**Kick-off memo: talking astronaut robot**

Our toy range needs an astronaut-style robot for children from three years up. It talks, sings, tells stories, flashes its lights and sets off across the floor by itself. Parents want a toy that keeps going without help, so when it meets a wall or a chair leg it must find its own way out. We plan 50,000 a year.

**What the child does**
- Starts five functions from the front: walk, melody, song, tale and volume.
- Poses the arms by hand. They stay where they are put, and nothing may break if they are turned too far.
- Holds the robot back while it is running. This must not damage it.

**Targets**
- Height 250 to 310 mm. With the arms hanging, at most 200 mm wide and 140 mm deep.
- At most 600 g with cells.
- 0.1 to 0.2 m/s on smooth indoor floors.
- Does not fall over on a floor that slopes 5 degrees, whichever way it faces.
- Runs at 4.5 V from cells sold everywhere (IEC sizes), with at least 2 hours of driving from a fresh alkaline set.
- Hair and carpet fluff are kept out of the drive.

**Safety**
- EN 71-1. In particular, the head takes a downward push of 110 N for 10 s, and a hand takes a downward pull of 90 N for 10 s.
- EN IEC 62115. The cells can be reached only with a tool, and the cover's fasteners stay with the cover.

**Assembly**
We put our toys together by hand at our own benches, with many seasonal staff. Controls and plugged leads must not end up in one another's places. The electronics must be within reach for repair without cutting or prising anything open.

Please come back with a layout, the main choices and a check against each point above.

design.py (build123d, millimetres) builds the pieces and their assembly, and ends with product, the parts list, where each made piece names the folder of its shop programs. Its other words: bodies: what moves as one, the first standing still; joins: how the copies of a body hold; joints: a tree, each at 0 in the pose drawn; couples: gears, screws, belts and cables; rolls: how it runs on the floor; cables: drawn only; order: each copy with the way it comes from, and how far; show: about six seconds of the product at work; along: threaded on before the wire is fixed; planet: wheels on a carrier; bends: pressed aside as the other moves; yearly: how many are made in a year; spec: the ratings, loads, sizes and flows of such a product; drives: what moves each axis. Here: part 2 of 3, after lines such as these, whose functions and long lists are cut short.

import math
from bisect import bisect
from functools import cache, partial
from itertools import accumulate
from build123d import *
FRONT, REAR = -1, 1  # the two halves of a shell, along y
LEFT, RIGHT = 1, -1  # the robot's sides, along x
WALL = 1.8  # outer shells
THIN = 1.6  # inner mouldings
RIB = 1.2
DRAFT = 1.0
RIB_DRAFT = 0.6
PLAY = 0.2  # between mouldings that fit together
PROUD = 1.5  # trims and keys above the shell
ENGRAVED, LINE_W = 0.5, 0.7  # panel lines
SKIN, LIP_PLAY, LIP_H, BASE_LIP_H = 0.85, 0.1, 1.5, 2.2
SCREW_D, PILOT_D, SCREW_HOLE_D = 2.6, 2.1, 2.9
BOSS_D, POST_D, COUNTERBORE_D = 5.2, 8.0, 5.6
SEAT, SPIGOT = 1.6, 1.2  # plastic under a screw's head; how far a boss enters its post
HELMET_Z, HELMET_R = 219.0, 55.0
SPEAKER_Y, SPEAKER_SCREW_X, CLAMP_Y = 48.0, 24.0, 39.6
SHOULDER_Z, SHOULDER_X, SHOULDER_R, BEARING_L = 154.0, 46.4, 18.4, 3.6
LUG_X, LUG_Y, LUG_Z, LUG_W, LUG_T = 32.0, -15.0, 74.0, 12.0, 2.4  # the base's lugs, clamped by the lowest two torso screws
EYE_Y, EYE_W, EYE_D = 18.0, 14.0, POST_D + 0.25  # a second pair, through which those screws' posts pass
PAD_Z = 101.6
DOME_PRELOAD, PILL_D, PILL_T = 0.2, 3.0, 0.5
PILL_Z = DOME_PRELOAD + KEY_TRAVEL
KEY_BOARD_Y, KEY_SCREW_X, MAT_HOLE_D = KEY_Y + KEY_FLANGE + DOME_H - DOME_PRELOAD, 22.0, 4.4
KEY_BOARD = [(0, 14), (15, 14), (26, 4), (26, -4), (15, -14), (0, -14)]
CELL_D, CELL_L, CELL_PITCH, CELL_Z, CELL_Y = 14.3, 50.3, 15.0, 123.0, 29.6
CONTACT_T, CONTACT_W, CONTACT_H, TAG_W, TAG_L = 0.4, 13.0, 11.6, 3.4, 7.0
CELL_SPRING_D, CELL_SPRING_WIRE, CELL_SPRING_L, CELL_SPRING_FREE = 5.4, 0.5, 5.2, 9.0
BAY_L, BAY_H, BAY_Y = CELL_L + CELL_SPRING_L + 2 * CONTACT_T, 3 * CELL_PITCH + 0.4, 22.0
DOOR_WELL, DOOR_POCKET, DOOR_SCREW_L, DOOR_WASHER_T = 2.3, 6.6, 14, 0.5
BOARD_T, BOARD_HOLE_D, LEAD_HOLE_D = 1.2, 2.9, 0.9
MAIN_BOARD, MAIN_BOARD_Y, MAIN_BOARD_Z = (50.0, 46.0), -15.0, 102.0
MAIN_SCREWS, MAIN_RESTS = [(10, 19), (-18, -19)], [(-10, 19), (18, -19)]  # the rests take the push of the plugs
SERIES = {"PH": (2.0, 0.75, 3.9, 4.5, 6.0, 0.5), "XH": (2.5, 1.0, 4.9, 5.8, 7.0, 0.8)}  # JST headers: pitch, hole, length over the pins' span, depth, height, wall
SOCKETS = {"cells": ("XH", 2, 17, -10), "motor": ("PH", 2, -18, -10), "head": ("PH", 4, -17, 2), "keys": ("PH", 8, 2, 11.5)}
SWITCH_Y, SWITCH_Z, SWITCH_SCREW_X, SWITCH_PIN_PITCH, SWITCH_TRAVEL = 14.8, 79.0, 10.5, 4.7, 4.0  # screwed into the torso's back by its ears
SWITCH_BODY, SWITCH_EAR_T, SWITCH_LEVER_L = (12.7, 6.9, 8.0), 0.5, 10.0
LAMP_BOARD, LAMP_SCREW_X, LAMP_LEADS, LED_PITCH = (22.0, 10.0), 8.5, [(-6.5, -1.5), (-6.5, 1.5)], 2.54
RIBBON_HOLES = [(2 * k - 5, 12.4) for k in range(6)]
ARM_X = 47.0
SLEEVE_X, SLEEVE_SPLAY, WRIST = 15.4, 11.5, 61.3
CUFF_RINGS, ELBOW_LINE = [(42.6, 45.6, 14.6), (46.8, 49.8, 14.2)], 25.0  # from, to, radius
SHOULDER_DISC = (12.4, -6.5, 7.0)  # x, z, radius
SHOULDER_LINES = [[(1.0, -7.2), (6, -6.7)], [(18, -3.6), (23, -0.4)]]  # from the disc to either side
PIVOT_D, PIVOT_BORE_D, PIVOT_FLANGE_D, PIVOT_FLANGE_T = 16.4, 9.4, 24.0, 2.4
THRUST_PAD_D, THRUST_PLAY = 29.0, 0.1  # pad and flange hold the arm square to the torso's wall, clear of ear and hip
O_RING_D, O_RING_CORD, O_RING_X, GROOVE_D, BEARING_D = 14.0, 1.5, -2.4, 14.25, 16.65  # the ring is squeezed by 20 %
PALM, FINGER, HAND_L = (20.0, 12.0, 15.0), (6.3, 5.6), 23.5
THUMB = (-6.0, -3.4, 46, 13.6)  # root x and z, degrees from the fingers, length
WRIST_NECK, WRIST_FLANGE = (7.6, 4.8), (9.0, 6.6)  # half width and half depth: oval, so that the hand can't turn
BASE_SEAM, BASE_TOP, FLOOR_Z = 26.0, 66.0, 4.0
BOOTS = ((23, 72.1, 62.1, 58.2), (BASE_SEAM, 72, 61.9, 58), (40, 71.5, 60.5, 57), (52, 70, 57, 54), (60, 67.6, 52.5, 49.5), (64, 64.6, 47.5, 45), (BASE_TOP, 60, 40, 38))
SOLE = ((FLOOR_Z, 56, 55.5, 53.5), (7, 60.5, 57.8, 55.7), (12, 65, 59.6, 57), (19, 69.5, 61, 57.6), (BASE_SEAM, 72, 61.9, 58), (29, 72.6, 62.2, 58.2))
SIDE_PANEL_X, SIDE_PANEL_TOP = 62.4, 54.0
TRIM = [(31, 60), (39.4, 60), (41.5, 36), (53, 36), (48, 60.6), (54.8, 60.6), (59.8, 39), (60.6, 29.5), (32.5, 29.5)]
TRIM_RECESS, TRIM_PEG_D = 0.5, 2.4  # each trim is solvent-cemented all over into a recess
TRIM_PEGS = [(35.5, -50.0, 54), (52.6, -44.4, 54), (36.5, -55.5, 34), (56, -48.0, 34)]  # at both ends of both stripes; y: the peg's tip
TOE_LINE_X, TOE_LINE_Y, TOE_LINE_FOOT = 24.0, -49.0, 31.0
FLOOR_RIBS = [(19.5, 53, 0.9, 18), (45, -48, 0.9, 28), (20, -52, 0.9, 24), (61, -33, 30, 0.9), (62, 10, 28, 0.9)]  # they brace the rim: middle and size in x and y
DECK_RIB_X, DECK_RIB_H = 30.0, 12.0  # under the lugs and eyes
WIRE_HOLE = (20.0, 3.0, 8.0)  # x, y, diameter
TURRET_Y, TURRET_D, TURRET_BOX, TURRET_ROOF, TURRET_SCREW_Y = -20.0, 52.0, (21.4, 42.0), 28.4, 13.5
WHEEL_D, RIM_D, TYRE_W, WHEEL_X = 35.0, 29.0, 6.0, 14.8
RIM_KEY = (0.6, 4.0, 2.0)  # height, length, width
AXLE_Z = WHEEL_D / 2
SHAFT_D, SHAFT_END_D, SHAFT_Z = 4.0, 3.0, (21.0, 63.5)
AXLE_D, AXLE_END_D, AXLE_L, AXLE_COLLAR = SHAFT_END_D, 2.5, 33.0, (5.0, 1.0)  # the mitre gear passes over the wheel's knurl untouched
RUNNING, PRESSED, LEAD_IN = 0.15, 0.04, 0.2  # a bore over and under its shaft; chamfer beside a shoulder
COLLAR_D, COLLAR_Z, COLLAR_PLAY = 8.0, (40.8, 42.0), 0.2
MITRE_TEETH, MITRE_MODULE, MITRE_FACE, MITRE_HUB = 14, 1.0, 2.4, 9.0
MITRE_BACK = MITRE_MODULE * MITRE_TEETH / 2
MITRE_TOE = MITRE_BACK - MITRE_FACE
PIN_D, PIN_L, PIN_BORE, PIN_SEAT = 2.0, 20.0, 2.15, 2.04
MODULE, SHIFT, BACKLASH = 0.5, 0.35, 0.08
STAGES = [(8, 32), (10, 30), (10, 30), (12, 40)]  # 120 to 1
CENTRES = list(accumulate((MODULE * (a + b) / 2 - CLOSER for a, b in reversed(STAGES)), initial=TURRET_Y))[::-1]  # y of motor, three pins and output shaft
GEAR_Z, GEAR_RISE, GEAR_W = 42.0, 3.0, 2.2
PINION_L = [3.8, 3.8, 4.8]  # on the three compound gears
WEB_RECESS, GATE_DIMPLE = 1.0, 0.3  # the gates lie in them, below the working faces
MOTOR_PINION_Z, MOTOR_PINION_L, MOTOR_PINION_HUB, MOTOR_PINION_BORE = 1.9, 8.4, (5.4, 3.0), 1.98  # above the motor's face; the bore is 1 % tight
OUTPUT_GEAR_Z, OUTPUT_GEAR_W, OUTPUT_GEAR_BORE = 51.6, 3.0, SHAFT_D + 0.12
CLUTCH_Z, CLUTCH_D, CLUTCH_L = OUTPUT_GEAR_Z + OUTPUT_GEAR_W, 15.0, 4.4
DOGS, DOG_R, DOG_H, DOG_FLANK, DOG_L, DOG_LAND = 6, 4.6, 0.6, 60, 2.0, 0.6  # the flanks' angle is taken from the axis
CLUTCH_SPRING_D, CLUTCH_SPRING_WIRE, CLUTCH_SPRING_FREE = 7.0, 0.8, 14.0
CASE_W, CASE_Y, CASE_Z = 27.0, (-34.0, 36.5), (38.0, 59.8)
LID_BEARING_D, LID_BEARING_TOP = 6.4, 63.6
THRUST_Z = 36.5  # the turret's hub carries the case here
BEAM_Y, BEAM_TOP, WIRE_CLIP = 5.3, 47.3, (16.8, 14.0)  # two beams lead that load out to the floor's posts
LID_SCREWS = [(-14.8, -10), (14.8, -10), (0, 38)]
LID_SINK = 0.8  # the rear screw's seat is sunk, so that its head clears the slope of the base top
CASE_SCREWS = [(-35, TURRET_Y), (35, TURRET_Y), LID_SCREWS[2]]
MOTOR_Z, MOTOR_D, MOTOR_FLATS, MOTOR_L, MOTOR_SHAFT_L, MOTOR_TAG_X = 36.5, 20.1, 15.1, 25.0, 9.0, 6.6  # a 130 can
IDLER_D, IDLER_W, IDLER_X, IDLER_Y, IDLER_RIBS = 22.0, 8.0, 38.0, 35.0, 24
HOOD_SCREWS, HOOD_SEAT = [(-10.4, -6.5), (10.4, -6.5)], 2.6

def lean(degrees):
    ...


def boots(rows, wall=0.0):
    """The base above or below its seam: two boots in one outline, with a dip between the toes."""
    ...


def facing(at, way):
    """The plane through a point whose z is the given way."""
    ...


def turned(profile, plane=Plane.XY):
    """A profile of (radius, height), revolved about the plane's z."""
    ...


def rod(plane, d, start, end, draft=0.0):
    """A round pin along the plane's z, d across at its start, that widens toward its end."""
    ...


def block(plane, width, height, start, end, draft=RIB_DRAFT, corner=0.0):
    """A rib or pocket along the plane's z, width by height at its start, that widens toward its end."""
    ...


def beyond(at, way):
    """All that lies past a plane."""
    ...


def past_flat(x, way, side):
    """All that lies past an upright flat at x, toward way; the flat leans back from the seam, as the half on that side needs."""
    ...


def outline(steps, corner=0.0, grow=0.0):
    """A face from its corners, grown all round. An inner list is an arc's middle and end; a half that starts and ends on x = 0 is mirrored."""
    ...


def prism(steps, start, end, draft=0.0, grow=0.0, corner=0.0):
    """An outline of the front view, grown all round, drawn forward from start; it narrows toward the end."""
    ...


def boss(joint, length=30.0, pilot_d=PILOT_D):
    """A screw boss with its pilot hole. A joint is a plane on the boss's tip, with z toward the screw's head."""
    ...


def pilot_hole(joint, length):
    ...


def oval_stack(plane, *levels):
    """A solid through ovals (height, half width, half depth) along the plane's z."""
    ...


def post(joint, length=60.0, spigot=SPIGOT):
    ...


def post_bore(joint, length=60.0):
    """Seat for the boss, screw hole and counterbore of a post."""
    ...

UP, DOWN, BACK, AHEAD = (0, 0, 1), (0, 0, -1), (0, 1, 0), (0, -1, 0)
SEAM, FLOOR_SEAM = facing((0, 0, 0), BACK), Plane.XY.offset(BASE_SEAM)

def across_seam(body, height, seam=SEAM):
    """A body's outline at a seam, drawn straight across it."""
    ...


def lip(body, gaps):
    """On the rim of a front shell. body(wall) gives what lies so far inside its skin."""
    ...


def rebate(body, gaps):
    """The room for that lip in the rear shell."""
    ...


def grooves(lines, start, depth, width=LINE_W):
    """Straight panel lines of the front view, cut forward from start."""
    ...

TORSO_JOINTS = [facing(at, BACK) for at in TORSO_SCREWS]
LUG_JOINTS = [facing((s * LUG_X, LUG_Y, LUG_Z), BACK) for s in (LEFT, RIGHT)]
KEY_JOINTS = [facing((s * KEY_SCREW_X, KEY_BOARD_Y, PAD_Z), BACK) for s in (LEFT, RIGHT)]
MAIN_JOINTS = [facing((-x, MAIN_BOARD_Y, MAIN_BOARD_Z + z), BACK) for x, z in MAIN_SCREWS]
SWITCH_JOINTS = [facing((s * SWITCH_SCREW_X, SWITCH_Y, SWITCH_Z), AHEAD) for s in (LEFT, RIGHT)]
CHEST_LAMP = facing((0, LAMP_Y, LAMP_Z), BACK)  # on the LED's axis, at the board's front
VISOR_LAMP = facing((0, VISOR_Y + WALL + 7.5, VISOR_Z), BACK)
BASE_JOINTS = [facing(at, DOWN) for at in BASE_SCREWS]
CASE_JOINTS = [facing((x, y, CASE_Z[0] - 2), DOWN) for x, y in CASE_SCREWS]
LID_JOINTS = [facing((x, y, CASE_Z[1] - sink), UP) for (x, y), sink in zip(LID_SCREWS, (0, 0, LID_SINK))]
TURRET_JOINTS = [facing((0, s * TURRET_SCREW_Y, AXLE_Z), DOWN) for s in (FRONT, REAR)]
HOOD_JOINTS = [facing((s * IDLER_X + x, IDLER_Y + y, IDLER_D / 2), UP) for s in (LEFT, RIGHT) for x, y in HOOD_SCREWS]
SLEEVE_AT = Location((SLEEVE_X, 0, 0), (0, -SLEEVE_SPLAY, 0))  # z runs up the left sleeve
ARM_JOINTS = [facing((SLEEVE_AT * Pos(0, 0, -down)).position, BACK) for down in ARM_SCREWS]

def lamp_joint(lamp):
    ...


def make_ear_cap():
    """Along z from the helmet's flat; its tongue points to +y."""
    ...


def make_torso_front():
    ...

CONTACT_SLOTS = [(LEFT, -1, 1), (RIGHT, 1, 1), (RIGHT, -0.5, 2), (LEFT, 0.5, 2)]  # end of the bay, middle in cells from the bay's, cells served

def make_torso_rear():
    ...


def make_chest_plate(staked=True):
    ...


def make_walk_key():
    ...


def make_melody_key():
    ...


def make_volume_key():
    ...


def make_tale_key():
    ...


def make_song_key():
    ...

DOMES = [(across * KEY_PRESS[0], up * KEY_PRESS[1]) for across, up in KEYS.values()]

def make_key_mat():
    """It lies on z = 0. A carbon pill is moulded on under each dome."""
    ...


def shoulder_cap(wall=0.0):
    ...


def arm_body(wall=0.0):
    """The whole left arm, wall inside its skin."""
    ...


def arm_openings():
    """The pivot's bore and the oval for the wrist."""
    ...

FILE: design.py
WRIST_AT = (SLEEVE_AT * Pos(0, 0, -WRIST)).position
ARM_GAPS = [(0, 0, 8, PIVOT_D + 1), (WRIST_AT.X, WRIST_AT.Z, 40, 16)]


def arm_shell(side):
    """Half of the left arm."""
    across, inner = facing((0, 0, 0), (-1, 0, 0)), ARM_X - SHOULDER_X + BEARING_L + PLAY
    r, groove, middle = PIVOT_D / 2, GROOVE_D / 2, -O_RING_X
    with BuildPart() as flange:  # behind the torso's wall
        add(rod(across, PIVOT_FLANGE_D, 0, 2 * inner))
        add(block(facing((-inner - PIVOT_FLANGE_T / 2, 0, 0), (0, side, 0)), PIVOT_FLANGE_T - 0.25, 2 * PIVOT_FLANGE_D, PIVOT_FLANGE_D / 2 + 1, -1), mode=Mode.INTERSECT)
    with BuildPart() as pad:
        add(rod(across, THRUST_PAD_D, -1, 1))
        add(past_flat(SHOULDER_X + THRUST_PLAY - ARM_X, -1, side), mode=Mode.SUBTRACT)
    with BuildPart() as lines:
        add(grooves(SHOULDER_LINES, -7.5, 12))
        add(shoulder_cap(ENGRAVED), mode=Mode.SUBTRACT)
    with BuildPart() as room:
        add(arm_body(WALL))
        add([boss(joint) if side == FRONT else post(joint) for joint in ARM_JOINTS], mode=Mode.SUBTRACT)
    with BuildPart() as disc:
        add(rod(facing((SHOULDER_DISC[0], 0, SHOULDER_DISC[1]), (0, side, 0)), 2 * SHOULDER_DISC[2] + 0.6, 2, 20, -DRAFT))
        add(shoulder_cap(-0.6), mode=Mode.INTERSECT)
    with BuildPart() as arm:
        add(arm_body())
        if side == FRONT:
            add(lines.part, mode=Mode.SUBTRACT)
            add(disc.part)
        for start, end, ring in CUFF_RINGS:
            add(SLEEVE_AT * turned([(ring - 0.8, -start), (ring, -start - 0.7), (ring, -end + 0.7), (ring - 0.8, -end)]))
        add(SLEEVE_AT * turned([(13.55, -ELBOW_LINE), (14.25, -ELBOW_LINE + 1.2), (14.25, -ELBOW_LINE - 1.2)]), mode=Mode.SUBTRACT)
        add(turned([(0, -1), (r, -1), (r, middle - 1.05), (groove, middle - 1), (groove, middle + 1), (r, middle + 1.05), (r, inner + 0.5), (0, inner + 0.5)],
                   across))  # pivot, with the O-ring's groove
        add([flange.part, pad.part])
        add(beyond((0, 0, 0), (0, -side, 0)), mode=Mode.SUBTRACT)
        if side == REAR:
            add(rebate(arm_body, ARM_GAPS), mode=Mode.SUBTRACT)
            add([post(joint, 3) for joint in ARM_JOINTS])
        add(room.part, mode=Mode.SUBTRACT)
        add(arm_openings(), mode=Mode.SUBTRACT)
        if side == REAR:
            add([post_bore(joint) for joint in ARM_JOINTS], mode=Mode.SUBTRACT)
        else:
            add(lip(arm_body, ARM_GAPS))
    return arm.part


@cache
def make_left_arm_front():
    return arm_shell(FRONT)


@cache
def make_left_arm_rear():
    return arm_shell(REAR)


def make_right_arm_front():
    with BuildPart() as arm:
        add(mirror(make_left_arm_front(), Plane.YZ, mode=Mode.PRIVATE))
    return arm.part


def make_right_arm_rear():
    with BuildPart() as arm:
        add(mirror(make_left_arm_rear(), Plane.YZ, mode=Mode.PRIVATE))
    return arm.part


def hand_core(length=0.0):
    """The hollow that the mould's slide leaves in wrist and palm."""
    a, b = WRIST_NECK
    return oval_stack(Plane.XY, (3 - PALM[2], a - 2.2, b - 3), (6 - PALM[2], a - 1.3, b - 1.3), (4 + length, a - 1.1 + length / 50, b - 1.1 + length / 50))


def make_hand():
    """It hangs from the cuff at z = 0, with its thumb to -x; turned round, it is the other hand."""
    x, z, angle, length = THUMB
    (a, b), (wide, deep) = WRIST_NECK, WRIST_FLANGE
    with BuildPart() as finger:
        Box(*FINGER, length, align=(Align.CENTER, Align.CENTER, Align.MAX))
        fillet(finger.edges(), FINGER[1] / 2 - 0.1)
    with BuildPart() as hand:
        with Locations((0, 0, 2.5)):
            Box(PALM[0], PALM[1], PALM[2] + 2.5, align=(Align.CENTER, Align.CENTER, Align.MAX))
        fillet(hand.edges(), PALM[1] / 2 - 0.6)
        with Locations(*((k * (FINGER[0] + 0.3), 0, length - HAND_L - 0.6 * (k == 0)) for k in (-1, 0, 1)), Location((x, 0, z), (0, angle, 0))):
            add(finger.part)
        add(turned([(0, -0.1), (20, -0.7), (20, 9), (0, 9)]), mode=Mode.SUBTRACT)
        add(oval_stack(Plane.XY, (-1, a, b), (WALL + 0.2, a, b), (WALL + 0.3, wide, deep), (WALL + 1.9, wide, deep), (WALL + 2.1, a - 2, b - 2)))
        add(hand_core(), mode=Mode.SUBTRACT)
    return hand.part


# Base

def trim_prism(side, grow=0.0):
    return prism([(side * x, z) for x, z in TRIM], -30, -66, 0, grow, 1.5)


def trim_seat(side):
    """The recess for a trim and the holes for its pegs, which the mould's front slide forms."""
    with BuildPart() as seat:
        add(trim_prism(side, 0.1))
        add(boots(BOOTS, TRIM_RECESS), mode=Mode.SUBTRACT)
        add([rod(facing((side * x, y, z), AHEAD), TRIM_PEG_D + 0.1, -1.5, 12, RIB_DRAFT) for x, y, z in TRIM_PEGS])
    return seat.part


def lug_holes(length):
    """Through the lugs and eyes; the mould's rear slide forms them."""
    return [rod(joint, SCREW_HOLE_D, -0.5, LUG_T + 1) + rod(joint.offset(LUG_T), EYE_D, 0.6, EYE_Y - LUG_Y + length, RIB_DRAFT) for joint in LUG_JOINTS]


def toe_lines():
    """A panel line down each toe, and one that runs on from the side panel's top to the trim."""
    with BuildPart() as down:
        add([block(facing((s * TOE_LINE_X, TOE_LINE_Y - 10, 0), UP), LINE_W, 20, TOE_LINE_FOOT, BASE_TOP) for s in (LEFT, RIGHT)])
        add(boots(BOOTS, ENGRAVED), mode=Mode.SUBTRACT)
    with BuildPart() as over:
        add([block(facing((s * (SIDE_PANEL_X - 4), -40, 0), UP), 10, 30, SIDE_PANEL_TOP - 0.2, SIDE_PANEL_TOP + 2) for s in (LEFT, RIGHT)])
        add(across_seam(boots(BOOTS), 4, Plane.XY.offset(SIDE_PANEL_TOP + 1.4)).moved(Pos(0, 0, -2)), mode=Mode.SUBTRACT)
    return [down.part, over.part]


def base_step(inset, height, gap):
    """What lies inset behind the base's skin, up to a height over the seam. Lip and rebate stop at the gate, in the middle of the back."""
    with BuildPart() as step:
        add(boots(BOOTS, inset))
        add(Pos(0, 0, BASE_SEAM) * Solid.make_box(200, 200, height, Plane((-100, -100, 0))), mode=Mode.INTERSECT)
        add(block(facing((0, 60, 0), UP), gap, 20, BASE_SEAM - 1, BASE_SEAM + 5, 0), mode=Mode.SUBTRACT)
    return step.part


def make_base_top():
    with BuildPart() as panels:
        add([block(facing((s * (SIDE_PANEL_X + 10), 0, 0), UP), 20, 140, SIDE_PANEL_TOP, 20, DRAFT) for s in (LEFT, RIGHT)])
        add(boots(BOOTS, -ENGRAVED), mode=Mode.INTERSECT)
    with BuildPart() as room:
        add(boots(BOOTS, WALL))
        add([boss(joint) for joint in BASE_JOINTS], mode=Mode.SUBTRACT)
        add([block(facing((s * DECK_RIB_X, 0, 0), UP), RIB, 130, BASE_TOP - DECK_RIB_H, BASE_TOP) for s in (LEFT, RIGHT)], mode=Mode.SUBTRACT)
    with BuildPart() as base:
        add(boots(BOOTS))
        add(toe_lines(), mode=Mode.SUBTRACT)
        add(panels.part)
        add(beyond((0, 0, BASE_SEAM), DOWN), mode=Mode.SUBTRACT)
        add(base_step(SKIN, BASE_LIP_H + PLAY, 10), mode=Mode.SUBTRACT)
        add(room.part, mode=Mode.SUBTRACT)
        for s in (LEFT, RIGHT):  # lugs and eyes for the torso, each with two gussets
            for y, width, top in ((LUG_Y + LUG_T / 2, LUG_W, LUG_Z + 5), (EYE_Y, EYE_W, LUG_Z + 8)):
                at = Vector(s * LUG_X, y, 0)
                add(block(facing(at, UP), width, LUG_T - 0.1, top, BASE_TOP - 0.5))
                add([block(facing(at + (k * (width / 2 - 0.2), 0, 0), UP), RIB, 10, LUG_Z, BASE_TOP - 0.5) for k in (-1, 1)])
        add([trim_seat(LEFT), trim_seat(RIGHT), *lug_holes(14), rod(facing((*WIRE_HOLE[:2], BASE_TOP), UP), WIRE_HOLE[2], -3, 1)], mode=Mode.SUBTRACT)
    return base.part


def boot_trim(side):
    """Two stripes down a toe, joined by a bar."""
    with BuildPart() as trim:
        add(trim_prism(side))
        add(boots(BOOTS, 0.2 - PROUD), mode=Mode.INTERSECT)
        with BuildPart(mode=Mode.SUBTRACT):
            add(boots(BOOTS, TRIM_RECESS - 0.04))
            add([rod(facing((side * x, y, z), AHEAD), TRIM_PEG_D, 0, 12, RIB_DRAFT) for x, y, z in TRIM_PEGS], mode=Mode.SUBTRACT)
    return trim.part


def make_left_boot_trim():
    return boot_trim(LEFT)


def make_right_boot_trim():
    return boot_trim(RIGHT)


def idler_well(side, wall=0.0):
    return block(facing((side * IDLER_X, IDLER_Y, 0), UP), IDLER_W + 1.6 + 2 * wall, IDLER_D + 2 + 2 * wall, IDLER_D / 2 + (not wall), 0, DRAFT, 0.5 + wall)


def make_base_floor():
    well, pin_z = facing((0, TURRET_Y, 0), UP), IDLER_D / 2
    posts = [*BASE_JOINTS, *CASE_JOINTS]
    with BuildPart() as room:
        add(boots(SOLE, WALL))
        add([rod(well, TURRET_D + 2.4 + 2 * THIN, 14, 0, DRAFT), *(post(joint) for joint in posts)], mode=Mode.SUBTRACT)
        add([idler_well(s, THIN) for s in (LEFT, RIGHT)], mode=Mode.SUBTRACT)
        add([block(facing((s * IDLER_X, IDLER_Y, 0), UP), PIN_L + 3, PIN_D + 1.6, pin_z, 0) for s in (LEFT, RIGHT)], mode=Mode.SUBTRACT)
        add([boss(joint) for joint in HOOD_JOINTS], mode=Mode.SUBTRACT)
        add([block(facing((s * x, y, 0), UP), *size, BASE_SEAM - 0.5, 0) for s in (LEFT, RIGHT) for x, y, *size in FLOOR_RIBS], mode=Mode.SUBTRACT)
    with BuildPart() as rim:
        add(base_step(SKIN + LIP_PLAY, BASE_LIP_H, 11))
        add(across_seam(boots(SOLE, WALL - 0.1), BASE_LIP_H + 1, FLOOR_SEAM), mode=Mode.SUBTRACT)
    with BuildPart() as floor:
        add(boots(SOLE))
        add(beyond((0, 0, BASE_SEAM), UP), mode=Mode.SUBTRACT)
        add([post(joint, joint.origin.Z - BASE_SEAM + 5) for joint in posts])
        add(room.part, mode=Mode.SUBTRACT)
        add([rod(well, TURRET_D + 2.4, 15, 0, DRAFT), *(idler_well(s) for s in (LEFT, RIGHT)), *(post_bore(joint) for joint in posts)], mode=Mode.SUBTRACT)
        add([pilot_hole(joint, 6) for joint in HOOD_JOINTS], mode=Mode.SUBTRACT)
        add(rim.part)
        add([rod(facing((s * IDLER_X, IDLER_Y, pin_z), (1, 0, 0)), PIN_SEAT, -PIN_L / 2 - 0.15, PIN_L / 2 + 0.15) for s in (LEFT, RIGHT)], mode=Mode.SUBTRACT)
    return floor.part


# Drive

def involute(angle):
    return math.tan(angle) - angle


def toothed(teeth, flank, gap_first):
    """A wheel's outline. flank: (radius, half angle of the tooth) at root, base circle, middle and tip."""
    polar = lambda r, a: (r * math.cos(a), r * math.sin(a), 0)
    edges, pitch = [], 2 * math.pi / teeth
    for k in range(teeth):
        middle = math.pi / 2 + pitch * (k + 0.5 * gap_first)
        rise, fall = ([polar(r, middle + way * half) for r, half in flank] for way in (-1, 1))
        for points in (rise, fall):
            edges += [Edge.make_three_point_arc(*points[-3:]), *([Edge.make_line(*points[:2])] if len(points) > 3 else [])]
        edges += [Edge.make_line(rise[-1], fall[-1]), Edge.make_line(fall[0], polar(flank[0][0], middle + pitch - flank[0][1]))]
    return Face(Wire(edges))


def spur(teeth, pinion):
    """Involute teeth, 20 degrees. Pinions are shifted out and wheels in; the wheels take the backlash."""
    shift, pressure, pitch = SHIFT if pinion else -SHIFT, math.radians(20), MODULE * teeth / 2
    base, root, tip = pitch * math.cos(pressure), pitch + MODULE * (shift - 1.2), pitch + MODULE * (shift + (0.9 if pinion else 1))
    thick = MODULE * (math.pi / 2 + 2 * shift * math.tan(pressure)) - (0 if pinion else BACKLASH)
    half = lambda r: thick / (2 * pitch) + involute(pressure) - involute(math.acos(min(base / r, 1)))
    low = max(base, root)
    return toothed(teeth, [(r, half(r)) for r in ([root] if root < base else []) + [low, (low + tip) / 2, tip]], not pinion)


def make_motor_pinion():
    """A plain hub takes the shaft's entry; the closed end stops on the shaft and has a dimple for the gate."""
    (hub_d, hub_l), bore, depth = MOTOR_PINION_HUB, MOTOR_PINION_BORE / 2, MOTOR_SHAFT_L - MOTOR_PINION_Z
    with BuildPart() as pinion:
        add(rod(Plane.XY, hub_d, 0, hub_l, DRAFT))
        with BuildSketch(Plane.XY.offset(hub_l)):
            add(spur(STAGES[0][0], True))
        extrude(amount=MOTOR_PINION_L - hub_l)
        add(turned([(0, 0), (bore + 0.3, 0), (bore, 0.3), (bore, depth), (0, depth)]), mode=Mode.SUBTRACT)
        add(rod(Plane.XY, 1.4, MOTOR_PINION_L - GATE_DIMPLE, MOTOR_PINION_L, 30), mode=Mode.SUBTRACT)
    return pinion.part


def compound_gear(k):
    """The wheel of one stage under the pinion of the next; a thrust ring stands below."""
    wheel, top = STAGES[k][1], GEAR_W + PINION_L[k]
    rim = MODULE * wheel / 2 - 2.2
    with BuildPart() as gear:
        with BuildSketch():
            add(spur(wheel, False))
        extrude(amount=GEAR_W)
        add(turned([(2.2, 0), (rim, 0), (rim - 0.2, WEB_RECESS), (2.4, WEB_RECESS)]), mode=Mode.SUBTRACT)
        add(rod(Plane.XY, 4.2, -0.2, 0))
        with BuildSketch(Plane.XY.offset(GEAR_W)):
            add(spur(STAGES[k + 1][0], True))
        extrude(amount=PINION_L[k])
        add(rod(Plane.XY, PIN_BORE, -1, top), mode=Mode.SUBTRACT)
    return gear.part


def make_first_gear():
    return compound_gear(0)


def make_second_gear():
    return compound_gear(1)


def make_third_gear():
    return compound_gear(2)


def dogs(top, play=0.0):
    """The clutch's face teeth, hanging from top; their sloping flanks ride out under overload."""
    tip, height = DOG_LAND / 2, DOG_H + play
    root = tip + height * lean(DOG_FLANK)
    with BuildPart() as dog:
        with BuildSketch(Plane.YZ):
            Polygon((-root, top), (-tip, top - height), (tip, top - height), (root, top), align=None)
        extrude(amount=DOG_L / 2 + 4 * play, both=True)
    with BuildPart() as ring:
        with PolarLocations(DOG_R, DOGS):
            add(dog.part)
    return ring.part


def make_output_gear():
    rim = MODULE * STAGES[-1][1] / 2 - 2.2
    with BuildPart() as gear:
        with BuildSketch():
            add(spur(STAGES[-1][1], False))
            Circle(OUTPUT_GEAR_BORE / 2, mode=Mode.SUBTRACT)
        extrude(amount=OUTPUT_GEAR_W)
        add(turned([(COLLAR_D / 2, 0), (rim, 0), (rim - 0.2, WEB_RECESS), (COLLAR_D / 2 + 0.2, WEB_RECESS)]), mode=Mode.SUBTRACT)
        add(dogs(OUTPUT_GEAR_W, 0.04), mode=Mode.SUBTRACT)
    return gear.part


def make_clutch_plate():
    bore = (SHAFT_END_D - PRESSED) / 2
    with BuildPart() as plate:
        add(turned([(bore + LEAD_IN, 0), (CLUTCH_D / 2, 0), (CLUTCH_D / 2, THIN), (3.3, THIN), (3.2, CLUTCH_L), (bore, CLUTCH_L), (bore, LEAD_IN)]))
        add(dogs(0))
    return plate.part


def make_mitre_gear():
    """Spherical involute teeth, 20 degrees, that run toward the cones' apex at the origin."""
    back, cone, rise = MITRE_BACK, math.pi / 4, math.atan(math.sqrt(2) / MITRE_TEETH)
    base = math.asin(math.sin(cone) * math.cos(math.radians(20)))
    roll = lambda a: math.acos(min(math.cos(a) / math.cos(base), 1)) / math.sin(base) - math.acos(min(math.tan(base) / math.tan(a), 1))
    half = lambda a: math.pi / (2 * MITRE_TEETH) - BACKLASH / back + roll(cone) - roll(max(a, base))
    flank = [(math.tan(a), half(a)) for a in (cone - 1.25 * rise, base, (base + cone + 0.9 * rise) / 2, cone + 0.9 * rise)]
    bore = (SHAFT_END_D - PRESSED) / 2
    with BuildPart() as gear:
        for z in (MITRE_TOE, back):
            with BuildSketch(Plane.XY.offset(z)):
                add(toothed(MITRE_TEETH, [(r * z, a) for r, a in flank], False))
        loft(ruled=True)
        add(rod(Plane.XY, 2 * back + 1.4 * MITRE_MODULE, 0, back + 1), mode=Mode.INTERSECT)
        add(rod(Plane.XY, 6.4, MITRE_HUB, back, 2))
        add(turned([(0, MITRE_TOE), (bore + LEAD_IN, MITRE_TOE), (bore, MITRE_TOE + LEAD_IN), (bore, MITRE_HUB - LEAD_IN), (bore + LEAD_IN, MITRE_HUB), (0, MITRE_HUB)]), mode=Mode.SUBTRACT)
    return gear.part


def pin_profile(d, start, end):
    return [(0, start), (d / 2 - 0.3, start), (d / 2, start + 0.3), (d / 2, end - 0.3), (d / 2 - 0.3, end), (0, end)]


def collar_profile(shank, d, low, high):
    return [(shank / 2, low), (d / 2 - 0.2, low), (d / 2, low + 0.2), (d / 2, high - 0.2), (d / 2 - 0.2, high), (shank / 2, high)]


def shaft_profile():
    """Both ends are stepped down: the mitre gear stops on the lower shoulder, the clutch plate on the upper."""
    ends, low, end, r = pin_profile(SHAFT_END_D, *SHAFT_Z), AXLE_Z + MITRE_HUB, SHAFT_END_D / 2, SHAFT_D / 2
    return [*ends[:3], (end, low), (r, low), *collar_profile(SHAFT_D, COLLAR_D, *COLLAR_Z), (r, CLUTCH_Z), (end, CLUTCH_Z), *ends[3:]]


def axle_profile():
    """The mitre gear's toe stops on the collar; the ends are stepped down outside the turret's walls."""
    ends, step, end, r = pin_profile(AXLE_END_D, -AXLE_L / 2, AXLE_L / 2), TURRET_BOX[0] / 2 + 0.2, AXLE_END_D / 2, AXLE_D / 2
    collar = collar_profile(AXLE_D, AXLE_COLLAR[0], MITRE_TOE - AXLE_COLLAR[1], MITRE_TOE)
    return [*ends[:3], (end, -step - 0.45), (r, -step), *collar, (r, step), (end, step + 0.45), *ends[3:]]


def make_output_shaft():
    """Knurled under the mitre gear and the clutch plate."""
    with BuildPart() as shaft:
        add(turned(shaft_profile()))
    return shaft.part


def make_axle():
    """Knurled under the wheels and the mitre gear."""
    with BuildPart() as axle:
        add(turned(axle_profile()))
    return axle.part


def make_pin():
    with BuildPart() as pin:
        add(turned(pin_profile(PIN_D, 0, PIN_L)))
    return pin.part


def coil(d, wire, length):
    with BuildPart() as spring:
        add(turned([(d / 2 - wire, 0), (d / 2, 0), (d / 2, length), (d / 2 - wire, length)]))
    return spring.part


def make_clutch_spring():
    return coil(CLUTCH_SPRING_D, CLUTCH_SPRING_WIRE, OUTPUT_GEAR_Z - COLLAR_Z[1])


def make_cell_spring():
    return coil(CELL_SPRING_D, CELL_SPRING_WIRE, CELL_SPRING_L)


def case_box(wall, start, end):
    """The gear chamber, with draft from its start."""
    front, back = CASE_Y
    return block(facing((0, (front + back) / 2, 0), UP), CASE_W - 2 * wall, back - front - 2 * wall, start, end, RIB_DRAFT, 6 - wall)


def motor_pocket(wall, top):
    with BuildPart() as pocket:
        for z in (MOTOR_Z - MOTOR_L - wall, top):
            grow = wall + 0.03 + (z - (MOTOR_Z - MOTOR_L + 5)) * lean(RIB_DRAFT)
            with BuildSketch(Plane((0, CENTRES[0], z))):
                Circle(MOTOR_D / 2 + grow)
                Rectangle(40, MOTOR_FLATS + 2 * grow, mode=Mode.INTERSECT)
        loft(ruled=True)
    return pocket.part


def pin_bearing(y, tip, root):
    """It takes a gear's thrust at its tip and holds the pin at its root."""
    lead, draft, bore = math.copysign(0.3, root - tip), abs(root - tip) * lean(RIB_DRAFT), PIN_SEAT / 2
    return turned([(bore + draft + 0.25, tip), (2.2, tip), (2.2 + draft, root), (bore, root), (bore + draft, tip + lead)], facing((0, y, 0), UP))

def make_gear_case():
    bottom, top = CASE_Z
    floor, shaft = bottom + THIN, facing((0, TURRET_Y, 0), UP)
    with BuildPart() as case:
        add([case_box(0, top, bottom), motor_pocket(1.4, bottom + 0.5)])
        with BuildSketch(Plane((0, TURRET_Y, bottom))):  # wings to the floor's posts
            SlotCenterToCenter(2 * CASE_SCREWS[1][0], 14)
        extrude(amount=THIN)
        with BuildSketch(Plane((*WIRE_CLIP, bottom))):  # keeps the motor's wires away from the wheels
            Circle(4.2)
            Circle(1.7, mode=Mode.SUBTRACT)
            Rectangle(5, 0.9, align=(Align.MIN, Align.CENTER), mode=Mode.SUBTRACT)
        extrude(amount=THIN)
        add([rod(joint, BOSS_D, 0, bottom - joint.origin.Z, RIB_DRAFT) for joint in LID_JOINTS])
        add(rod(LID_JOINTS[2], POST_D + 2 * PLAY, 0, LID_SINK, DRAFT), mode=Mode.SUBTRACT)  # room for the lid's sunk seat
        add([rod(joint, BOSS_D + 0.4, -8, -2, RIB_DRAFT) for joint in CASE_JOINTS[:2]])
        add([rod(joint, BOSS_D - 0.1, 0, -2, RIB_DRAFT) for joint in CASE_JOINTS])
        add([case_box(1.5, floor, top + 1), motor_pocket(0, floor + 1)], mode=Mode.SUBTRACT)
        add([block(facing((0, TURRET_Y + s * BEAM_Y, 0), UP), 2 * CASE_SCREWS[1][0] + 6, WALL, BEAM_TOP, floor) for s in (FRONT, REAR)])
        add([pin_bearing(y, GEAR_Z + k * GEAR_RISE - 0.3, floor) for k, y in enumerate(CENTRES[1:4])])
        add([block(facing((0, y + 2, 0), UP), 6, 4, GEAR_Z + k * GEAR_RISE - 0.5, top, 1) for k, y in enumerate(CENTRES[2:4])], mode=Mode.SUBTRACT)  # room for the wheel before
        add([rod(shaft, 8, THRUST_Z, bottom, DRAFT), rod(shaft, 2 * BEAM_Y - 1, COLLAR_Z[0] - COLLAR_PLAY, floor, DRAFT)])
        add([block(facing((0, CENTRES[0] + s * (MOTOR_FLATS / 2 + 0.52), 0), UP), RIB, 1, MOTOR_Z - 1, MOTOR_Z - 12, 0) for s in (FRONT, REAR)])  # ribs that centre the can
        add(rod(shaft, SHAFT_D + RUNNING, THRUST_Z, COLLAR_Z[1]), mode=Mode.SUBTRACT)
        add([pilot_hole(joint, 12) for joint in (*LID_JOINTS, *CASE_JOINTS)], mode=Mode.SUBTRACT)
        add([pilot_hole(facing((x, y, bottom), DOWN), 10) for x, y in LID_SCREWS[:2]], mode=Mode.SUBTRACT)
        with BuildSketch(Plane((0, CENTRES[0], MOTOR_Z - MOTOR_L))):  # for the motor's tags and rear bearing
            SlotOverall(2 * MOTOR_TAG_X + 3.6, 7)
        extrude(amount=-2, mode=Mode.SUBTRACT)
    return case.part


def make_gear_lid():
    top, (front, back), shaft, bore = CASE_Z[1], CASE_Y, facing((0, TURRET_Y, 0), UP), (SHAFT_END_D + RUNNING) / 2
    with BuildPart() as lid:
        with BuildSketch(Plane.XY.offset(top)):
            with Locations((0, (front + back) / 2)):
                RectangleRounded(CASE_W, back - front, 6)
            with Locations(*LID_SCREWS):
                Circle(3.4)
                Circle(SCREW_HOLE_D / 2, mode=Mode.SUBTRACT)
        extrude(amount=SEAT)
        add(rod(LID_JOINTS[2], POST_D, 0, LID_SINK + SEAT))  # the rear screw's sunk seat
        add(post_bore(LID_JOINTS[2], LID_SINK + SEAT), mode=Mode.SUBTRACT)
        add([block(facing((0, y, 0), UP), CASE_W - 3, RIB, top - 1.5, top) for y in (front + 7, back - 7)])  # they locate it between the walls
        add([block(facing((x, y, 0), UP), 6, RIB, top - 1.5, top) for x, y in ((0, front + 2.1), (-4.6, back - 2.1))])
        add([pin_bearing(y, GEAR_Z + k * GEAR_RISE + GEAR_W + PINION_L[k] + 0.3, top) for k, y in enumerate(CENTRES[1:4])])
        add([rod(facing((s * 6.5, CENTRES[0] + 1.5, 0), UP), 2.8, MOTOR_Z, top, RIB_DRAFT) for s in (LEFT, RIGHT)])  # they hold the motor down
        add(rod(shaft, LID_BEARING_D, LID_BEARING_TOP, top + SEAT, DRAFT))  # the output shaft's upper bearing
        add(turned([(0, top), (bore + 0.3, top), (bore, top + 0.3), (bore, LID_BEARING_TOP), (0, LID_BEARING_TOP)], shaft), mode=Mode.SUBTRACT)
    return lid.part


def turret_box(wall, end):
    """The turret's gear chamber from the axle to end, up or down."""
    width, length = TURRET_BOX
    return block(Plane.XY, width - 2 * wall, length - 2 * wall, AXLE_Z, end, -RIB_DRAFT if end > AXLE_Z else RIB_DRAFT, 5 - wall)


def axle_bore():
    return rod(facing((0, 0, AXLE_Z), (1, 0, 0)), AXLE_D + RUNNING, -WHEEL_X, WHEEL_X)


def make_turret_top():
    bore, land = SHAFT_D / 2 + 0.05, TURRET_ROOF + 1  # the bore is closest beside the mitre gear, and has draft above
    with BuildPart() as turret:
        add([turret_box(0, TURRET_ROOF), rod(Plane.XY, 7.4, THRUST_Z, TURRET_ROOF, DRAFT)])
        add(block(Plane.XY, TURRET_BOX[0] - 0.8, RIB, THRUST_Z - 1.5, TURRET_ROOF))  # from the hub to the axle's bearings
        add(turret_box(1.4, TURRET_ROOF - THIN), mode=Mode.SUBTRACT)
        add([boss(joint.offset(-SPIGOT), TURRET_ROOF - THIN - AXLE_Z - SPIGOT) for joint in TURRET_JOINTS])
        add([axle_bore(), rod(Plane.XY, 2 * bore, AXLE_Z, land), rod(Plane.XY, 2 * bore, land, THRUST_Z, RIB_DRAFT)], mode=Mode.SUBTRACT)
    return turret.part


def make_turret_bottom():
    floor = FLOOR_Z + THIN
    with BuildPart() as turret:
        with BuildSketch(Plane.XY.offset(FLOOR_Z)):
            Circle(TURRET_D / 2)
            with GridLocations(2 * WHEEL_X, 0, 2, 1):
                RectangleRounded(TYRE_W + 1.2, 28.5, 1, mode=Mode.SUBTRACT)
        extrude(amount=THIN)
        add(turret_box(0, floor))
        add(block(Plane.XY, TURRET_BOX[0] - 2.8, TURRET_BOX[1] - 2.8, AXLE_Z, floor, -RIB_DRAFT, 3.6), mode=Mode.SUBTRACT)
        add([post(joint.offset(-SPIGOT), AXLE_Z + SPIGOT - floor) for joint in TURRET_JOINTS])
        add([axle_bore(), *(post_bore(joint.offset(-SPIGOT)) for joint in TURRET_JOINTS)], mode=Mode.SUBTRACT)
    return turret.part


def rim_keys(play=0.0):
    """Six lugs round the middle of the rim, over which the tyre snaps."""
    with BuildPart() as keys:
        with PolarLocations(RIM_D / 2 - 0.5, 6):
            Box(2 * (RIM_KEY[0] + 0.5 + play), RIM_KEY[1] + 2 * play, RIM_KEY[2] + 2 * play)
    return keys.part


def make_wheel():
    """Its hub stands 0.7 proud on the inner side, at -z, and keeps the tyre off the turret. The bore's floor stops on the axle's end."""
    r, half, bore, web, floor = RIM_D / 2, TYRE_W / 2, (AXLE_END_D - PRESSED) / 2, THIN / 2, AXLE_L / 2 - WHEEL_X
    rim = [(3.3, web), (r - 1.7, web), (r - 1.6, half), (r - 0.4, half), (r, half - 0.6)]
    with BuildPart() as wheel:
        add(turned([(bore, floor), (0, floor), (0, half), (3.2, half), *rim, *((x, -z) for x, z in rim[::-1]), (3.2, -half - 0.7), (bore + 0.3, -half - 0.7), (bore, -half - 0.2)]))
        add(rim_keys())
    return wheel.part


def make_tyre():
    """Its bore is 2.5 % under the rim's, on which it sits stretched."""
    r, bore, half = WHEEL_D / 2, 0.975 * RIM_D / 2, TYRE_W / 2
    with BuildPart() as tyre:
        add(turned([(bore, -half), (r, -half), (r, half - 0.6), (r - 0.6, half), (bore, half)]))
        add(rim_keys(0.03), mode=Mode.SUBTRACT)
        with PolarLocations(r, 30, 3):
            Cylinder(0.5, TYRE_W, mode=Mode.SUBTRACT)
    return tyre.part


def make_idler():
    r, half, bore = IDLER_D / 2, IDLER_W / 2, PIN_BORE / 2
    quarter = [(bore + 0.06, half + 0.5), (2.6, half + 0.5), (2.7, 0.8), (r - 2, 0.8), (r - 1.9, half), (r - 0.1, half)]
    with BuildPart() as idler:
        add(turned([(bore, 0), *quarter, (r, 0), *((x, -z) for x, z in quarter[::-1])]))
        with PolarLocations(r + 0.1, IDLER_RIBS, 7.5):
            add(turned([(0, -half), (0.62, -half), (0.5, 0), (0.62, half), (0, half)]), mode=Mode.SUBTRACT)
    return idler.part


def hood_body(wall=0.0):
    """The half drum over an idler, with the seat for its pin."""
    r, width, end = IDLER_D / 2 + 2.4 - wall, IDLER_W + 4.2 - 2 * wall, PIN_L / 2 + 1.55 - wall
    with BuildPart() as body:
        add(rod(Plane.YZ, 2 * r, -end, end))
        add(block(Plane.XY, width, 3 * r, r + 1, -1, DRAFT), mode=Mode.INTERSECT)
        add(rod(Plane.YZ, PIN_SEAT + 2.8 - 2 * wall, -end, end))
        add(beyond((0, 0, 0), DOWN), mode=Mode.SUBTRACT)
    return body.part


def make_idler_hood():
    """About the idler's pin; it lies on z = 0."""
    with BuildPart() as hood:
        add(hood_body())
        with BuildSketch():
            with Locations((0, -3.4)):
                RectangleRounded(28, 13, 3)
        extrude(amount=SEAT)
        with Locations(*HOOD_SCREWS):
            add(rod(Plane.XY, BOSS_D, HOOD_SEAT, 0, DRAFT))
            add(rod(Plane.XY, SCREW_HOLE_D, 0, HOOD_SEAT), mode=Mode.SUBTRACT)
        add(hood_body(1.4), mode=Mode.SUBTRACT)
    return hood.part


# Contacts and boards

def contact_corners(cells):
    """The flat of a contact for one cell or two, with its tag at -y."""
    half = (CONTACT_W + (cells - 1) * CELL_PITCH) / 2
    tag = [(-TAG_W / 2, 0, 0.4), (-TAG_W / 2, -TAG_L, 1), (TAG_W / 2, -TAG_L, 1), (TAG_W / 2, 0, 0.4)]
    return [(half, 0, 1), (half, CONTACT_H, 1), (-half, CONTACT_H, 1), (-half, 0, 1), *tag]


TAG_HOLE, TAG_BEND_R = (0, 1.7 - TAG_L, 1.2), 0.2  # x, y and diameter in the flat; inside radius
TAG_BEND_L = math.pi / 2 * (TAG_BEND_R + CONTACT_T / 2)
TAG_FOLD = Pos(0, -WALL, -TAG_BEND_R) * Rot(90, 0, 0) * Pos(0, WALL + TAG_BEND_L, TAG_BEND_R)


def contact(cells, bent):
    """Once it stands in the bay, its tag is bent over behind the floor."""
    corners = contact_corners(cells)
    with BuildPart() as plate:
        with BuildSketch() as flat:
            Polygon(*(c[:2] for c in corners), align=None)
            for x, y, radius in corners:
                fillet(flat.vertices().sort_by_distance((x, y))[0], radius)
            if cells == 1:
                with Locations(TAG_HOLE[:2]):
                    Circle(TAG_HOLE[2] / 2, mode=Mode.SUBTRACT)
        extrude(amount=CONTACT_T)
        if bent:
            tail = plate.part & beyond((0, -WALL - TAG_BEND_L, 0), AHEAD)
            add(beyond((0, -WALL, 0), AHEAD), mode=Mode.SUBTRACT)
            revolve(plate.faces().sort_by(Axis.Y)[0], Axis((0, -WALL, -TAG_BEND_R), (1, 0, 0)), 90)
            add(TAG_FOLD * tail)
    return plate.part


def make_end_contact(bent=True):
    return contact(1, bent)


def make_bridge_contact(bent=True):
    return contact(2, bent)


def socket_pins(series, ways, x=0.0, y=0.0):
    return [(x + SERIES[series][0] * (k - (ways - 1) / 2), y) for k in range(ways)]


def board(face, *drillings):
    with BuildPart() as laminate:
        with BuildSketch():
            add(face)
            for d, places in drillings:
                with Locations(*places):
                    Circle(d / 2, mode=Mode.SUBTRACT)
        extrude(amount=BOARD_T)
    return laminate.part


def make_main_board():
    return board(RectangleRounded(*MAIN_BOARD, 2), (BOARD_HOLE_D, MAIN_SCREWS), *((SERIES[socket[0]][1], socket_pins(*socket)) for socket in SOCKETS.values()))


def make_key_board():
    return board(outline(KEY_BOARD), (BOARD_HOLE_D, [(s * KEY_SCREW_X, 0) for s in (LEFT, RIGHT)]), (LEAD_HOLE_D, RIBBON_HOLES))


def make_lamp_board():
    """About its LED."""
    return board(Pos(LAMP_BOARD[0] / 2 - 9.5, 0) * RectangleRounded(*LAMP_BOARD, 1.5), (BOARD_HOLE_D, [(LAMP_SCREW_X, 0)]),
                 (LEAD_HOLE_D, [*LAMP_LEADS, (-LED_PITCH / 2, 0), (LED_PITCH / 2, 0)]))


# Bought pieces

SPEAKER_D, SPEAKER_H, SPEAKER_RIM, SPEAKER_RIM_H = 36.0, 5.5, 2.4, 0.7
SPEAKER_TRAY, SPEAKER_FLOOR, SPEAKER_CUP = 3.0, 29.0, 16.0
FOAM_T, FOAM_SQUEEZED = 1.5, 1.0
SPEAKER_TAGS = [(s * 1.6, -11.25, -4.3) for s in (-1, 1)]
SWITCH_TAGS = [(k * SWITCH_PIN_PITCH, 0, -SWITCH_BODY[2] - 1.2) for k in (-1, 0, 1)]
SOCKET_FLOOR, PLUG_GRIP, STANDING = 1.7, 2.0, (Align.CENTER, Align.CENTER, Align.MIN)


def screw(length):
    with BuildPart() as piece:
        add(turned([(0, -length), (0.25, -length), (SCREW_D / 2, 2.08 - length), (SCREW_D / 2, 0), (2.45, 0), (2.45, 1.25), (1.65, 2.16), (0, 2.16)]))
        with Locations((0, 0, 2.16)):
            Box(2.6, 0.6, 2.2, mode=Mode.SUBTRACT)
            Box(0.6, 2.6, 2.2, mode=Mode.SUBTRACT)
    return piece.part


def make_cell():
    r = CELL_D / 2
    with BuildPart() as cell:
        add(turned([(0, 0), (r - 0.4, 0), (r, 0.5), (r, 48.6), (r - 0.4, 49.1), (2.55, 49.1), (2.55, CELL_L), (0, CELL_L)]))
    return cell.part


def make_o_ring():
    with BuildPart() as ring:
        Torus((O_RING_D + O_RING_CORD) / 2, O_RING_CORD / 2)
    return ring.part


def make_led():
    with BuildPart() as led:
        add(turned([(0, 0), (2.9, 0), (2.9, 1), (2.5, 1), (2.5, 6.1), (0, 6.1)]))
        with Locations((0, 0, 6.1)):
            Sphere(2.5)
        with Locations((-LED_PITCH / 2, 0, -2), (LED_PITCH / 2, 0, -2)):
            Box(0.5, 0.5, 4)
    return led.part


def make_motor():
    with BuildPart() as motor:
        for top, length, less in ((0, MOTOR_L - 5, 0), (5 - MOTOR_L, 5, 1)):  # can and end cap
            with BuildSketch(Plane.XY.offset(top)):
                Circle((MOTOR_D - less) / 2)
                Rectangle(MOTOR_D + 1, MOTOR_FLATS - less, mode=Mode.INTERSECT)
            extrude(amount=-length)
        fillet(motor.faces().sort_by(Axis.Z)[-1].edges(), 0.9)
        add(rod(Plane.XY, 6.1, -MOTOR_L - 1.5, 1.6))
        add(rod(Plane.XY, PIN_D + 0.04, -2.6, 2), mode=Mode.SUBTRACT)
        with Locations(*((s * MOTOR_TAG_X, 0, -MOTOR_L - 1.5) for s in (LEFT, RIGHT))):
            Box(0.4, 2, 3)
    return motor.part


def make_motor_shaft():
    with BuildPart() as shaft:
        add(turned(pin_profile(PIN_D, -2.5, MOTOR_SHAFT_L)))
    return shaft.part


def make_capacitor():
    """A ceramic disc, with its leads spread to the motor's tags."""
    with BuildPart() as capacitor:
        with Locations((0, 3, -1.2)):
            Cylinder(2.5, 2)
        fillet(capacitor.edges().filter_by(GeomType.CIRCLE), 0.7)
        for s in (LEFT, RIGHT):
            start, end = Vector(s, 2.5, -1.2), Vector(s * (MOTOR_TAG_X + 0.2), 0, -0.2)
            add(Solid.make_cylinder(0.25, (end - start).length, Plane(start, z_dir=end - start)))
    return capacitor.part


def make_speaker_basket():
    a, b, g = SPEAKER_D / 2 - SPEAKER_RIM - 0.8, SPEAKER_FLOOR / 2, -SPEAKER_RIM_H
    with BuildPart() as basket:
        add(turned([(0, -SPEAKER_TRAY), (b, -SPEAKER_TRAY), (a, g), (SPEAKER_D / 2, g), (SPEAKER_D / 2, g - 0.5), (a + 0.5, g - 0.5), (b + 0.4, -SPEAKER_TRAY - 0.5), (0, -SPEAKER_TRAY - 0.5)]))
        with PolarLocations((SPEAKER_CUP + SPEAKER_FLOOR) / 4, 6):
            Cylinder(1.5, 20, mode=Mode.SUBTRACT)
        add(rod(Plane.XY, SPEAKER_CUP, -SPEAKER_H, -SPEAKER_TRAY))
        with Locations((0, SPEAKER_TAGS[0][1], -SPEAKER_TRAY - 0.8)):  # terminal strip
            Box(6, 5, 0.6)
        add([rod(facing(tag, UP), 2.4, 0, 0.3) for tag in SPEAKER_TAGS])
    return basket.part


def make_speaker_cone():
    """With the gasket on its rim."""
    r, a, g, low = SPEAKER_D / 2, SPEAKER_D / 2 - SPEAKER_RIM, -SPEAKER_RIM_H, 0.6 - SPEAKER_TRAY
    skin = [(a - 0.8, g), (a - 2, g + 0.25), (a - 3.3, g), (5.8, low), (3, low + 1.1), (0, low + 1.45)]
    with BuildPart() as cone:
        add(turned([(r, 0), (r, g), *skin, *((x, z + 0.25) for x, z in skin[::-1]), (a, g + 0.25), (a, 0)]))
    return cone.part


def flat_ring(bore, outer, thickness):
    with BuildPart() as ring:
        with BuildSketch():
            Circle(outer / 2)
            Circle(bore / 2, mode=Mode.SUBTRACT)
        extrude(amount=thickness)
    return ring.part


def make_speaker_pad():
    return flat_ring(SPEAKER_D - 4, SPEAKER_D, FOAM_T)


def make_door_washer():
    """Its bore is smaller than the thread, which it grips."""
    return flat_ring(PILOT_D, 5, DOOR_WASHER_T)


def make_key_pill():
    with BuildPart() as pill:
        add(rod(Plane.XY, PILL_D, 0, PILL_T))
    return pill.part


def make_switch():
    """Its face and ears lie on z = 0, its solder tags point down."""
    with BuildPart() as body:
        Box(*SWITCH_BODY, align=(Align.CENTER, Align.CENTER, Align.MAX))
        with BuildSketch():
            RectangleRounded(2 * SWITCH_SCREW_X + BOSS_D + 1, SWITCH_BODY[1], 2)
            with GridLocations(2 * SWITCH_SCREW_X, 0, 2, 1):
                Circle(SCREW_HOLE_D / 2, mode=Mode.SUBTRACT)
        extrude(amount=-SWITCH_EAR_T)
        Box(4.2 + SWITCH_TRAVEL, 3.2, 2, mode=Mode.SUBTRACT)
        with Locations(*SWITCH_TAGS):
            Box(1.8, 0.4, 4)
    return body.part


def make_switch_lever():
    with BuildPart() as lever:
        with Locations((-SWITCH_TRAVEL / 2, 0, -0.95)):
            Box(4, 3, SWITCH_LEVER_L + 0.95, align=(Align.CENTER, Align.CENTER, Align.MIN))
    return lever.part


def socket(series, ways):
    """A JST PH or XH header, with the keyway in one wall."""
    pitch, _, ends, depth, height, wall = SERIES[series]
    span = pitch * (ways - 1)
    with BuildPart() as header:
        with Locations((0, -0.55, height / 2)):
            Box(span + ends, depth, height)
        with Locations((0, -0.55, SOCKET_FLOOR)):
            Box(span + ends - 2 * wall, depth - 2 * wall, height, align=STANDING, mode=Mode.SUBTRACT)
        with Locations((0, depth / 2 - 0.55, SOCKET_FLOOR)):
            Box(span - 0.6, 2 * wall + 0.4, height, align=STANDING, mode=Mode.SUBTRACT)
        with Locations(*((x, y, 1.25) for x, y in socket_pins(series, ways))):
            Box(pitch / 4, pitch / 4, 7.5)
    return header.part


def plug(series, ways):
    pitch, _, ends, depth, height, wall = SERIES[series]
    span, body = pitch * (ways - 1), height + 0.1 - SOCKET_FLOOR
    with BuildPart() as housing:
        with Locations((0, -0.55, SOCKET_FLOOR)):
            Box(span + ends - 2 * wall + 0.06, depth - 2 * wall, body, align=STANDING)  # the friction lock
        with Locations((0, depth / 2 - 0.55 - wall, SOCKET_FLOOR)):
            Box(span - 0.7, 2 * wall, body, align=STANDING)
        with Locations((0, -0.55, height + 0.1)):
            Box(span + ends - 0.1, depth, PLUG_GRIP - 0.1, align=STANDING)
        add([rod(facing((x, y, 0), UP), 1.3, 0, height + PLUG_GRIP) for x, y in socket_pins(series, ways)], mode=Mode.SUBTRACT)  # for the wires' crimp contacts
    return housing.part


# Where the pieces stand

def at(origin, way):
    return Location(facing(origin, way))


def seated(joints, under, on=Location()):
    """Places of the screws in these joints, with that much under their heads."""
    return [on * Location(joint.offset(under)) for joint in joints]


HEAD, TURRET, TURNED_ROUND = Pos(0, 0, HELMET_Z), Pos(0, TURRET_Y, 0), Rot(0, 0, 180)
LEFT_ARM, RIGHT_ARM = Pos(ARM_X, 0, SHOULDER_Z), Pos(-ARM_X, 0, SHOULDER_Z)
SPEAKER_AT = HEAD * at((0, SPEAKER_Y, 0), BACK) * TURNED_ROUND
LAMPS = [on * at(lamp.offset(BOARD_T).origin, AHEAD) for on, lamp in ((Location(), CHEST_LAMP), (HEAD, VISOR_LAMP))]
MAIN_AT, KEY_BOARD_AT = at((0, MAIN_BOARD_Y, MAIN_BOARD_Z), BACK) * TURNED_ROUND, at((0, KEY_BOARD_Y + BOARD_T, PAD_Z), AHEAD)
SOCKET_AT = {name: MAIN_AT * Pos(x, y, BOARD_T) for name, (*_, x, y) in SOCKETS.items()}
SWITCH_PLACE = at((0, SWITCH_Y, SWITCH_Z), BACK)
CONTACTS = [Location(Plane((end * BAY_L / 2, BAY_Y, CELL_Z + middle * CELL_PITCH), x_dir=(0, 0, end), z_dir=(-end, 0, 0))) for end, middle, _ in CONTACT_SLOTS]
CELL_SEATS = [at((-way * (BAY_L / 2 - CONTACT_T), CELL_Y, CELL_Z + k * CELL_PITCH), (way, 0, 0)) for k, way in ((-1, 1), (0, -1), (1, 1))]  # at each cell's minus
MOTOR_AT = Pos(0, CENTRES[0], MOTOR_Z)
WHEELS = [at((s * WHEEL_X, TURRET_Y, AXLE_Z), (s, 0, 0)) for s in (LEFT, RIGHT)]
IDLERS = [(s * IDLER_X, IDLER_Y, IDLER_D / 2) for s in (LEFT, RIGHT)]

if __name__ == "__main__":
    screw_6, screw_8, screw_10 = screw(6), screw(8), screw(10)
    pin, hand, ear, mitre, wheel, tyre, idler, hood = make_pin(), make_hand(), make_ear_cap(), make_mitre_gear(), make_wheel(), make_tyre(), make_idler(), make_idler_hood()
    cell, cell_spring, end_contact, bridge_contact = make_cell(), make_cell_spring(), make_end_contact(), make_bridge_contact()
    lamp_board, led, pill, o_ring = make_lamp_board(), make_led(), make_key_pill(), make_o_ring()
    assembly = Compound(children=[
        Location() * make_base_floor(),  # Base floor-1
        Location() * make_base_top(),  # Base top-1
        Location() * make_left_boot_trim(),  # Left boot trim-1
        Location() * make_right_boot_trim(),  # Right boot trim-1
        *[place * screw_8 for place in seated(BASE_JOINTS, SEAT)],  # Base screw
        *[at(middle, (1, 0, 0)) * idler for middle in IDLERS],  # Idler
        *[Pos(middle) * hood for middle in IDLERS],  # Idler hood
        *[place * screw_8 for place in seated(HOOD_JOINTS, HOOD_SEAT)],  # Hood screw
        *[Pos(0, y, CASE_Z[0] + THIN + 0.05) * pin for y in CENTRES[1:4]],  # Pin
        *[at(middle, (1, 0, 0)) * Pos(0, 0, -PIN_L / 2) * pin for middle in IDLERS],  # Pin
        Location() * make_gear_case(),  # Gear case-1
        Location() * make_gear_lid(),  # Gear lid-1
        *[place * screw_8 for place in seated(LID_JOINTS, SEAT)],  # Lid screw
        *[place * screw_8 for place in seated(CASE_JOINTS, SEAT)],  # Case screw
        MOTOR_AT * make_motor(),  # Motor-1
        MOTOR_AT * make_motor_shaft(),  # Motor shaft-1
        MOTOR_AT * Pos(0, 0, -MOTOR_L - 2.8) * make_capacitor(),  # Motor capacitor-1
        MOTOR_AT * Pos(0, 0, MOTOR_PINION_Z) * make_motor_pinion(),  # Motor pinion-1
        Pos(0, CENTRES[1], GEAR_Z) * make_first_gear(),  # First gear-1
        Pos(0, CENTRES[2], GEAR_Z + GEAR_RISE) * make_second_gear(),  # Second gear-1
        Pos(0, CENTRES[3], GEAR_Z + 2 * GEAR_RISE) * make_third_gear(),  # Third gear-1
        TURRET * Pos(0, 0, OUTPUT_GEAR_Z) * make_output_gear(),  # Output gear-1
        TURRET * Pos(0, 0, CLUTCH_Z) * make_clutch_plate(),  # Clutch plate-1
        TURRET * Pos(0, 0, COLLAR_Z[1]) * make_clutch_spring(),  # Clutch spring-1
        TURRET * make_output_shaft(),  # Output shaft-1
        TURRET * make_turret_top(),  # Turret top-1
        TURRET * make_turret_bottom(),  # Turret bottom-1
        *[place * screw_8 for place in seated(TURRET_JOINTS, SEAT - SPIGOT, TURRET)],  # Turret screw
        *[at((0, TURRET_Y, AXLE_Z), way) * mitre for way in (UP, (1, 0, 0))],  # Mitre gear
        at((0, TURRET_Y, AXLE_Z), (1, 0, 0)) * make_axle(),  # Axle-1
        *[place * wheel for place in WHEELS],  # Wheel
        *[place * tyre for place in WHEELS],  # Tyre
        Location() * make_torso_front(),  # Torso front-1
        Location() * make_torso_rear(),  # Torso rear-1
        *[place * screw_8 for place in seated(TORSO_JOINTS, SEAT)],  # Torso screw
        *[place * screw_10 for place in seated(LUG_JOINTS, LUG_T + SEAT)],  # Lug screw
        Location() * make_chest_plate(),  # Chest plate-1
        Location() * make_walk_key(),  # Walk key-1
        Location() * make_melody_key(),  # Melody key-1
        Location() * make_volume_key(),  # Volume key-1
        Location() * make_tale_key(),  # Tale key-1
        Location() * make_song_key(),  # Song key-1
        KEY_BOARD_AT * Pos(0, 0, BOARD_T) * make_key_mat(),  # Key mat-1
        *[KEY_BOARD_AT * Pos(x, y, BOARD_T + PILL_Z) * pill for x, y in DOMES],  # Key pill
        KEY_BOARD_AT * make_key_board(),  # Key board-1
        MAIN_AT * make_main_board(),  # Main board-1
        *[place * lamp_board for place in LAMPS],  # Lamp board
        *[place * Pos(0, 0, BOARD_T) * led for place in LAMPS],  # LED
        *[place * screw_8 for place in seated([*KEY_JOINTS, *MAIN_JOINTS, lamp_joint(CHEST_LAMP)], BOARD_T) + seated([lamp_joint(VISOR_LAMP)], BOARD_T, HEAD)],  # Board screw
        SWITCH_PLACE * make_switch(),  # Switch-1
        SWITCH_PLACE * make_switch_lever(),  # Switch lever-1
        *[place * screw_6 for place in seated(SWITCH_JOINTS, SWITCH_EAR_T)],  # Switch screw
        SOCKET_AT["motor"] * socket(*SOCKETS["motor"][:2]),  # Socket-1
        SOCKET_AT["motor"] * plug(*SOCKETS["motor"][:2]),  # Plug-1
        SOCKET_AT["cells"] * socket(*SOCKETS["cells"][:2]),  # Cell socket-1
        SOCKET_AT["cells"] * plug(*SOCKETS["cells"][:2]),  # Cell plug-1
        SOCKET_AT["head"] * socket(*SOCKETS["head"][:2]),  # Head socket-1
        SOCKET_AT["head"] * plug(*SOCKETS["head"][:2]),  # Head plug-1
        SOCKET_AT["keys"] * socket(*SOCKETS["keys"][:2]),  # Key socket-1
        SOCKET_AT["keys"] * plug(*SOCKETS["keys"][:2]),  # Key plug-1
        *[place * end_contact for place in CONTACTS[:2]],  # End contact
        *[place * bridge_contact for place in CONTACTS[2:]],  # Bridge contact
